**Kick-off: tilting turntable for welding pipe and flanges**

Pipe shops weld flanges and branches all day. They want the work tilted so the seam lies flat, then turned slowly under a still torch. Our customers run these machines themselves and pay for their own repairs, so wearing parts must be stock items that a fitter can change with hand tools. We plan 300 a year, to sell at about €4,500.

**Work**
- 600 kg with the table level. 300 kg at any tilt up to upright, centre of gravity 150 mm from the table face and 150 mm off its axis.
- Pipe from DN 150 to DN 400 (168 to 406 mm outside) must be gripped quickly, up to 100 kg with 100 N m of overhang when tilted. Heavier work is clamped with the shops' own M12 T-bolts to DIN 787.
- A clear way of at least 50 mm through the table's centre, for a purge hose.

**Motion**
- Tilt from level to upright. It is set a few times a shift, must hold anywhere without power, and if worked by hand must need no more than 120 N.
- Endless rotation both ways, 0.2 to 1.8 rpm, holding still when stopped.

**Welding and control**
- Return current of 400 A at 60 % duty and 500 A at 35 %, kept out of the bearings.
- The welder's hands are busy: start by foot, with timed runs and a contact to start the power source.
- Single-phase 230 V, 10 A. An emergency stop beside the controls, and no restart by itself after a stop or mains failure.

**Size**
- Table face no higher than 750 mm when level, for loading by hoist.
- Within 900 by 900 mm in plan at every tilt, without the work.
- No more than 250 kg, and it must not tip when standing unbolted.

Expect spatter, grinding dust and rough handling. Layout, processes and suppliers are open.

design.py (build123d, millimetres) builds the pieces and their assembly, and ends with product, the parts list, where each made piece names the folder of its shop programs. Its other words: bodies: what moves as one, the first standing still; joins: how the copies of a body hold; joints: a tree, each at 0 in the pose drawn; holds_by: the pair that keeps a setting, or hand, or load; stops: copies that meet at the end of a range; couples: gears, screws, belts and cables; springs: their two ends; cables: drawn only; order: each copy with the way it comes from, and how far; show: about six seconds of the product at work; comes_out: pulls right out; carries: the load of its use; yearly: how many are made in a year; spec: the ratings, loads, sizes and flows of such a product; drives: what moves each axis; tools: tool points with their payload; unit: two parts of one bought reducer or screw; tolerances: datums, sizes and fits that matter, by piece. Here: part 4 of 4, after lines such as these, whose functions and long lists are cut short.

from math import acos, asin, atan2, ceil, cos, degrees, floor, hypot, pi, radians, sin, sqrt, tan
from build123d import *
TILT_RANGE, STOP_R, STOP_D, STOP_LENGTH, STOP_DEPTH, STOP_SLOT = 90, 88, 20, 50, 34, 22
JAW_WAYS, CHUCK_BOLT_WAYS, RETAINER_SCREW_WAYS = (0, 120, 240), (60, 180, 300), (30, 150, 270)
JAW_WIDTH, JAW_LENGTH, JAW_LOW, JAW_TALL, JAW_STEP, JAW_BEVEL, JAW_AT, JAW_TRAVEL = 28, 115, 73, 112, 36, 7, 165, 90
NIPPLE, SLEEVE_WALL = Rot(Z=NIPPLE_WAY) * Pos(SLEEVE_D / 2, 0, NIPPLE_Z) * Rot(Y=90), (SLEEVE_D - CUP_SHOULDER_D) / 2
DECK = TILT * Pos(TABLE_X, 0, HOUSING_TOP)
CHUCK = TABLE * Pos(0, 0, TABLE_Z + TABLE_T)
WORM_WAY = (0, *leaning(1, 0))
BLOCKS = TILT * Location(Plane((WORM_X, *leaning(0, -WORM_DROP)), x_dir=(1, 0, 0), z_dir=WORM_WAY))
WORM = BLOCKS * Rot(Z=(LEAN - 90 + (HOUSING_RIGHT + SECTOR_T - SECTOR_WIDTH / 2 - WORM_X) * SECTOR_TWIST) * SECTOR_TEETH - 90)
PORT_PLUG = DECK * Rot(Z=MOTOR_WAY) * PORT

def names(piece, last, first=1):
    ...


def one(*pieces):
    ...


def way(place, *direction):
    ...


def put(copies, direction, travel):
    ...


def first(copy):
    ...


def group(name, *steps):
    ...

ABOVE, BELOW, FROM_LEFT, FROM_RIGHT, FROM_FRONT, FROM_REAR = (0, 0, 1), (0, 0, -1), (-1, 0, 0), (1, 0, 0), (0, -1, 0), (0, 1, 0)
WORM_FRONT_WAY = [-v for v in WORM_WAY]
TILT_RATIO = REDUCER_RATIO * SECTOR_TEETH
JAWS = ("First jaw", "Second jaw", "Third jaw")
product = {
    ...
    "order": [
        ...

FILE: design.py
        group("housing", first("Housing channel-1"), put("Left end plate-1", FROM_LEFT, 30), put("Right end plate-1", FROM_RIGHT, 30), put("Housing floor-1", BELOW, 30),
              put("Gear guard-1", ABOVE, 30), put("Bearing sleeve-1", ABOVE, 180), put(names("Sleeve screw", 6), ABOVE, 70),
              put("Bearing cup-1", ABOVE, 100), put("Bearing cup-2", BELOW, 50), put("Port plug-1", way(PORT_PLUG, 0, 0, 1), 15),
              {"put": ["Grease nipple-1"], "path": [way(DECK * NIPPLE, 0, 0, 75), [0, 0, -120]]},
              put("@gearmotor", BELOW, 170), put(names("Motor washer", 4), ABOVE, 70), put(names("Motor screw", 4), ABOVE, 80),
              put("@spindle", ABOVE, 200), put("Bearing cone-2", BELOW, 80), put("Tab washer-1", BELOW, 40), put("Lock nut-1", BELOW, 40),
              put("Pinion-1", ABOVE, 70), put("Pinion washer-1", ABOVE, 30), put("Pinion screw-1", ABOVE, 40),
              put(names("Bridge post", 2), ABOVE, 70), put("@bridge", ABOVE, 30), put(names("Bridge screw", 2), ABOVE, 70),
              put("Dust ring-1", BELOW, 40), put(names("Dust ring screw", 3), BELOW, 20),
              put("Left trunnion-1", FROM_LEFT, 30), put(names("Left hub screw", 4), FROM_LEFT, 40), put("Right trunnion-1", FROM_RIGHT, 30), put(names("Right hub screw", 4), FROM_RIGHT, 70),
              put("Tilt sector-1", FROM_RIGHT, 100), put(names("Sector dowel", 2), FROM_RIGHT, 60), put(names("Sector screw", 4), FROM_RIGHT, 60), put("Stop pin-1", FROM_RIGHT, 45),
              put("@brush gear", FROM_REAR, 30), put(names("Insulator washer", 4), FROM_REAR, 30), put(names("Insulator screw", 4), FROM_REAR, 30),
              put("Level screw-1", FROM_LEFT, 20)),
        # The play in the blocks' screw holes sets the mesh and the worm's end float.
        group("front block", first("Worm block-1"), put("Worm bush-1", WORM_FRONT_WAY, 45)),
        group("rear block", first("Reducer block-1"), put("Worm bush-2", WORM_FRONT_WAY, 45)),
        group("reducer", first("Reducer case-1"), put("Reducer output-1", WORM_FRONT_WAY, 45), put("Reducer input-1", WORM_WAY, 45), put("Handwheel key-1", way(WORM, 1, 0, 0), 15)),
        group("worm", first("Worm shaft-1"), put("Thrust bearing-1", WORM_FRONT_WAY, 50), put("Thrust bearing-2", WORM_WAY, 110), put("@front block", WORM_FRONT_WAY, 50),
              put("@rear block", WORM_WAY, 110), put("Worm key-1", way(WORM, 1, 0, 0), 15), put("@reducer", WORM_WAY, 45), put(names("Reducer screw", 4), WORM_WAY, 25)),
        group("scroll", first("Scroll-1"), put(names("Chuck lever", 2), BELOW, 25), put(names("Lever screw", 4), BELOW, 30)),
        group("chuck", first("Chuck body-1"), *(put(f"{jaw}-1", way(CHUCK * Rot(Z=angle), 1, 0, 0), 120) for jaw, angle in zip(JAWS, JAW_WAYS)),
              put("@scroll", BELOW, 50), put("Retaining ring-1", BELOW, 25), put(names("Retaining screw", 3), BELOW, 30)),
        group("lamp", first("Lamp-1"), put("Lamp lens-1", FROM_FRONT, 10)),
        group("reset", first("Reset button-1"), put("Reset cap-1", FROM_FRONT, 10)),
        group("potentiometer", first("Potentiometer-1"), put("Potentiometer shaft-1", FROM_FRONT, 30)),
        group("knob", first("Knob-1"), put("Knob cap-1", FROM_FRONT, 10)),
        group("timer", first("Timer-1"), put("Timer display-1", FROM_FRONT, 10), put("Timer cover-1", FROM_FRONT, 20)),
        group("stop button", first("Stop button-1"), put("Stop disc-1", FROM_REAR, 35), put("Stop mushroom-1", FROM_FRONT, 20)),
        group("box", first("Box chassis-1"), put(names("Clinch nut", 2), BELOW, 10), put(names("Clinch nut", 6, 3), FROM_RIGHT, 10), put(names("Clinch nut", 8, 7), FROM_FRONT, 10),
              put(names("Resistor nut", 2), BELOW, 10), put("Brake resistor-1", ABOVE, 20), put(names("Resistor screw", 2), ABOVE, 15),
              put(names("Board post", 6), FROM_RIGHT, 15), put("Earth stud-1", BELOW, 20), put("Earth tag-1", ABOVE, 20), put("Earth nut-1", ABOVE, 20),
              {"put": ["@potentiometer"], "path": [[0, 35, 0], [-130, 0, 0]]}, put("Potentiometer nut-1", FROM_FRONT, 25), put("@knob", FROM_FRONT, 25),
              put("Power supply-1", FROM_LEFT, 140), put(names("Supply screw", 2), FROM_RIGHT, 15),
              put(names("Toggle switch", 4), FROM_REAR, 40), put(names("Panel nut", 4), FROM_FRONT, 35), put(["@lamp", "@reset"], FROM_FRONT, 40), put(names("Panel nut", 6, 5), FROM_REAR, 35),
              put("@stop button", FROM_FRONT, 40), put("Stop button nut-1", FROM_REAR, 35),
              put("@timer", FROM_FRONT, 100), put("Timer clip-1", FROM_REAR, 100),
              put(one("Motor socket", "Pedal socket", "Welder socket"), FROM_REAR, 40), put(names("Socket nut", 3), FROM_FRONT, 35),
              put("Mains inlet-1", FROM_REAR, 40), put(names("Inlet screw", 2), FROM_REAR, 15),
              put("Speed board-1", FROM_LEFT, 140), put(names("Board screw", 6), FROM_LEFT, 20)),
        group("cover", first("Box cover-1"), put(names("Handle nut", 2), BELOW, 10), put("Box handle-1", ABOVE, 20), put(names("Handle screw", 2), ABOVE, 50),
              put("Earth stud-2", FROM_LEFT, 20), put("Earth tag-2", FROM_RIGHT, 20), put("Earth nut-2", FROM_RIGHT, 20)),
        first("@left side"), put("@housing", FROM_RIGHT, 80), put(names("Tie rod", 2), FROM_RIGHT, 30), put("@right side", FROM_RIGHT, 60),
        put(names("Tie rod washer", 2), FROM_LEFT, 20), put(names("Tie rod screw", 2), FROM_LEFT, 35),
        put(names("Tie rod washer", 4, 3), FROM_RIGHT, 20), put(names("Tie rod screw", 4, 3), FROM_RIGHT, 35),
        put("Trunnion cap-1", FROM_LEFT, 20), put("Trunnion cap screw-1", FROM_LEFT, 30), put("Trunnion cap-2", FROM_RIGHT, 20), put("Trunnion cap screw-2", FROM_RIGHT, 30),
        put("@worm", way(BLOCKS, 0, 1, 0), 60), put(names("Block screw", 6), FROM_RIGHT, 45),
        put("Handwheel-1", WORM_WAY, 50), put("Handwheel washer-1", WORM_WAY, 20), put("Handwheel screw-1", WORM_WAY, 30),
        put("Faceplate-1", ABOVE, 40), put(names("Faceplate screw", 6), ABOVE, 45), put("@chuck", ABOVE, 40), put(names("Chuck bolt", 3), ABOVE, 80),
        put("@box", FROM_LEFT, 40), put(names("Box screw", 3), FROM_LEFT, 20), put("@cover", FROM_LEFT, 140),
        put(names("Cover screw", 2), ABOVE, 15), put(names("Cover screw", 6, 3), FROM_LEFT, 15), put("Motor plug-1", FROM_REAR, 20),
    ],
    "show": [
        {"move": {"scroll": 1440}, "seconds": 1.5},
        {"move": {"handwheel": 75 * TILT_RATIO, "speed knob": 100}, "seconds": 2},
        {"light": True, "move": {"rotation": 360}, "seconds": 2.5, "steady": True},
        {"move": {"handwheel": 0}, "seconds": 1.5},
    ],
    "spec": {"grams": 205000,
             "volts": 230, "watts": 350,
             # 300 kg on the upright table, 150 from its face, with the table's own weight: 31 N m at the greased worm, 95 N at the handle, 69 turns
             "work": [{"drive": "handwheel", "by": "arm", "out": "tilt", "travel": TILT_RANGE, "newtons": 1050000},
                      {"drive": "scroll", "by": "arm", "out": "first jaw", "travel": JAW_TRAVEL, "newtons": 1500}]},
}
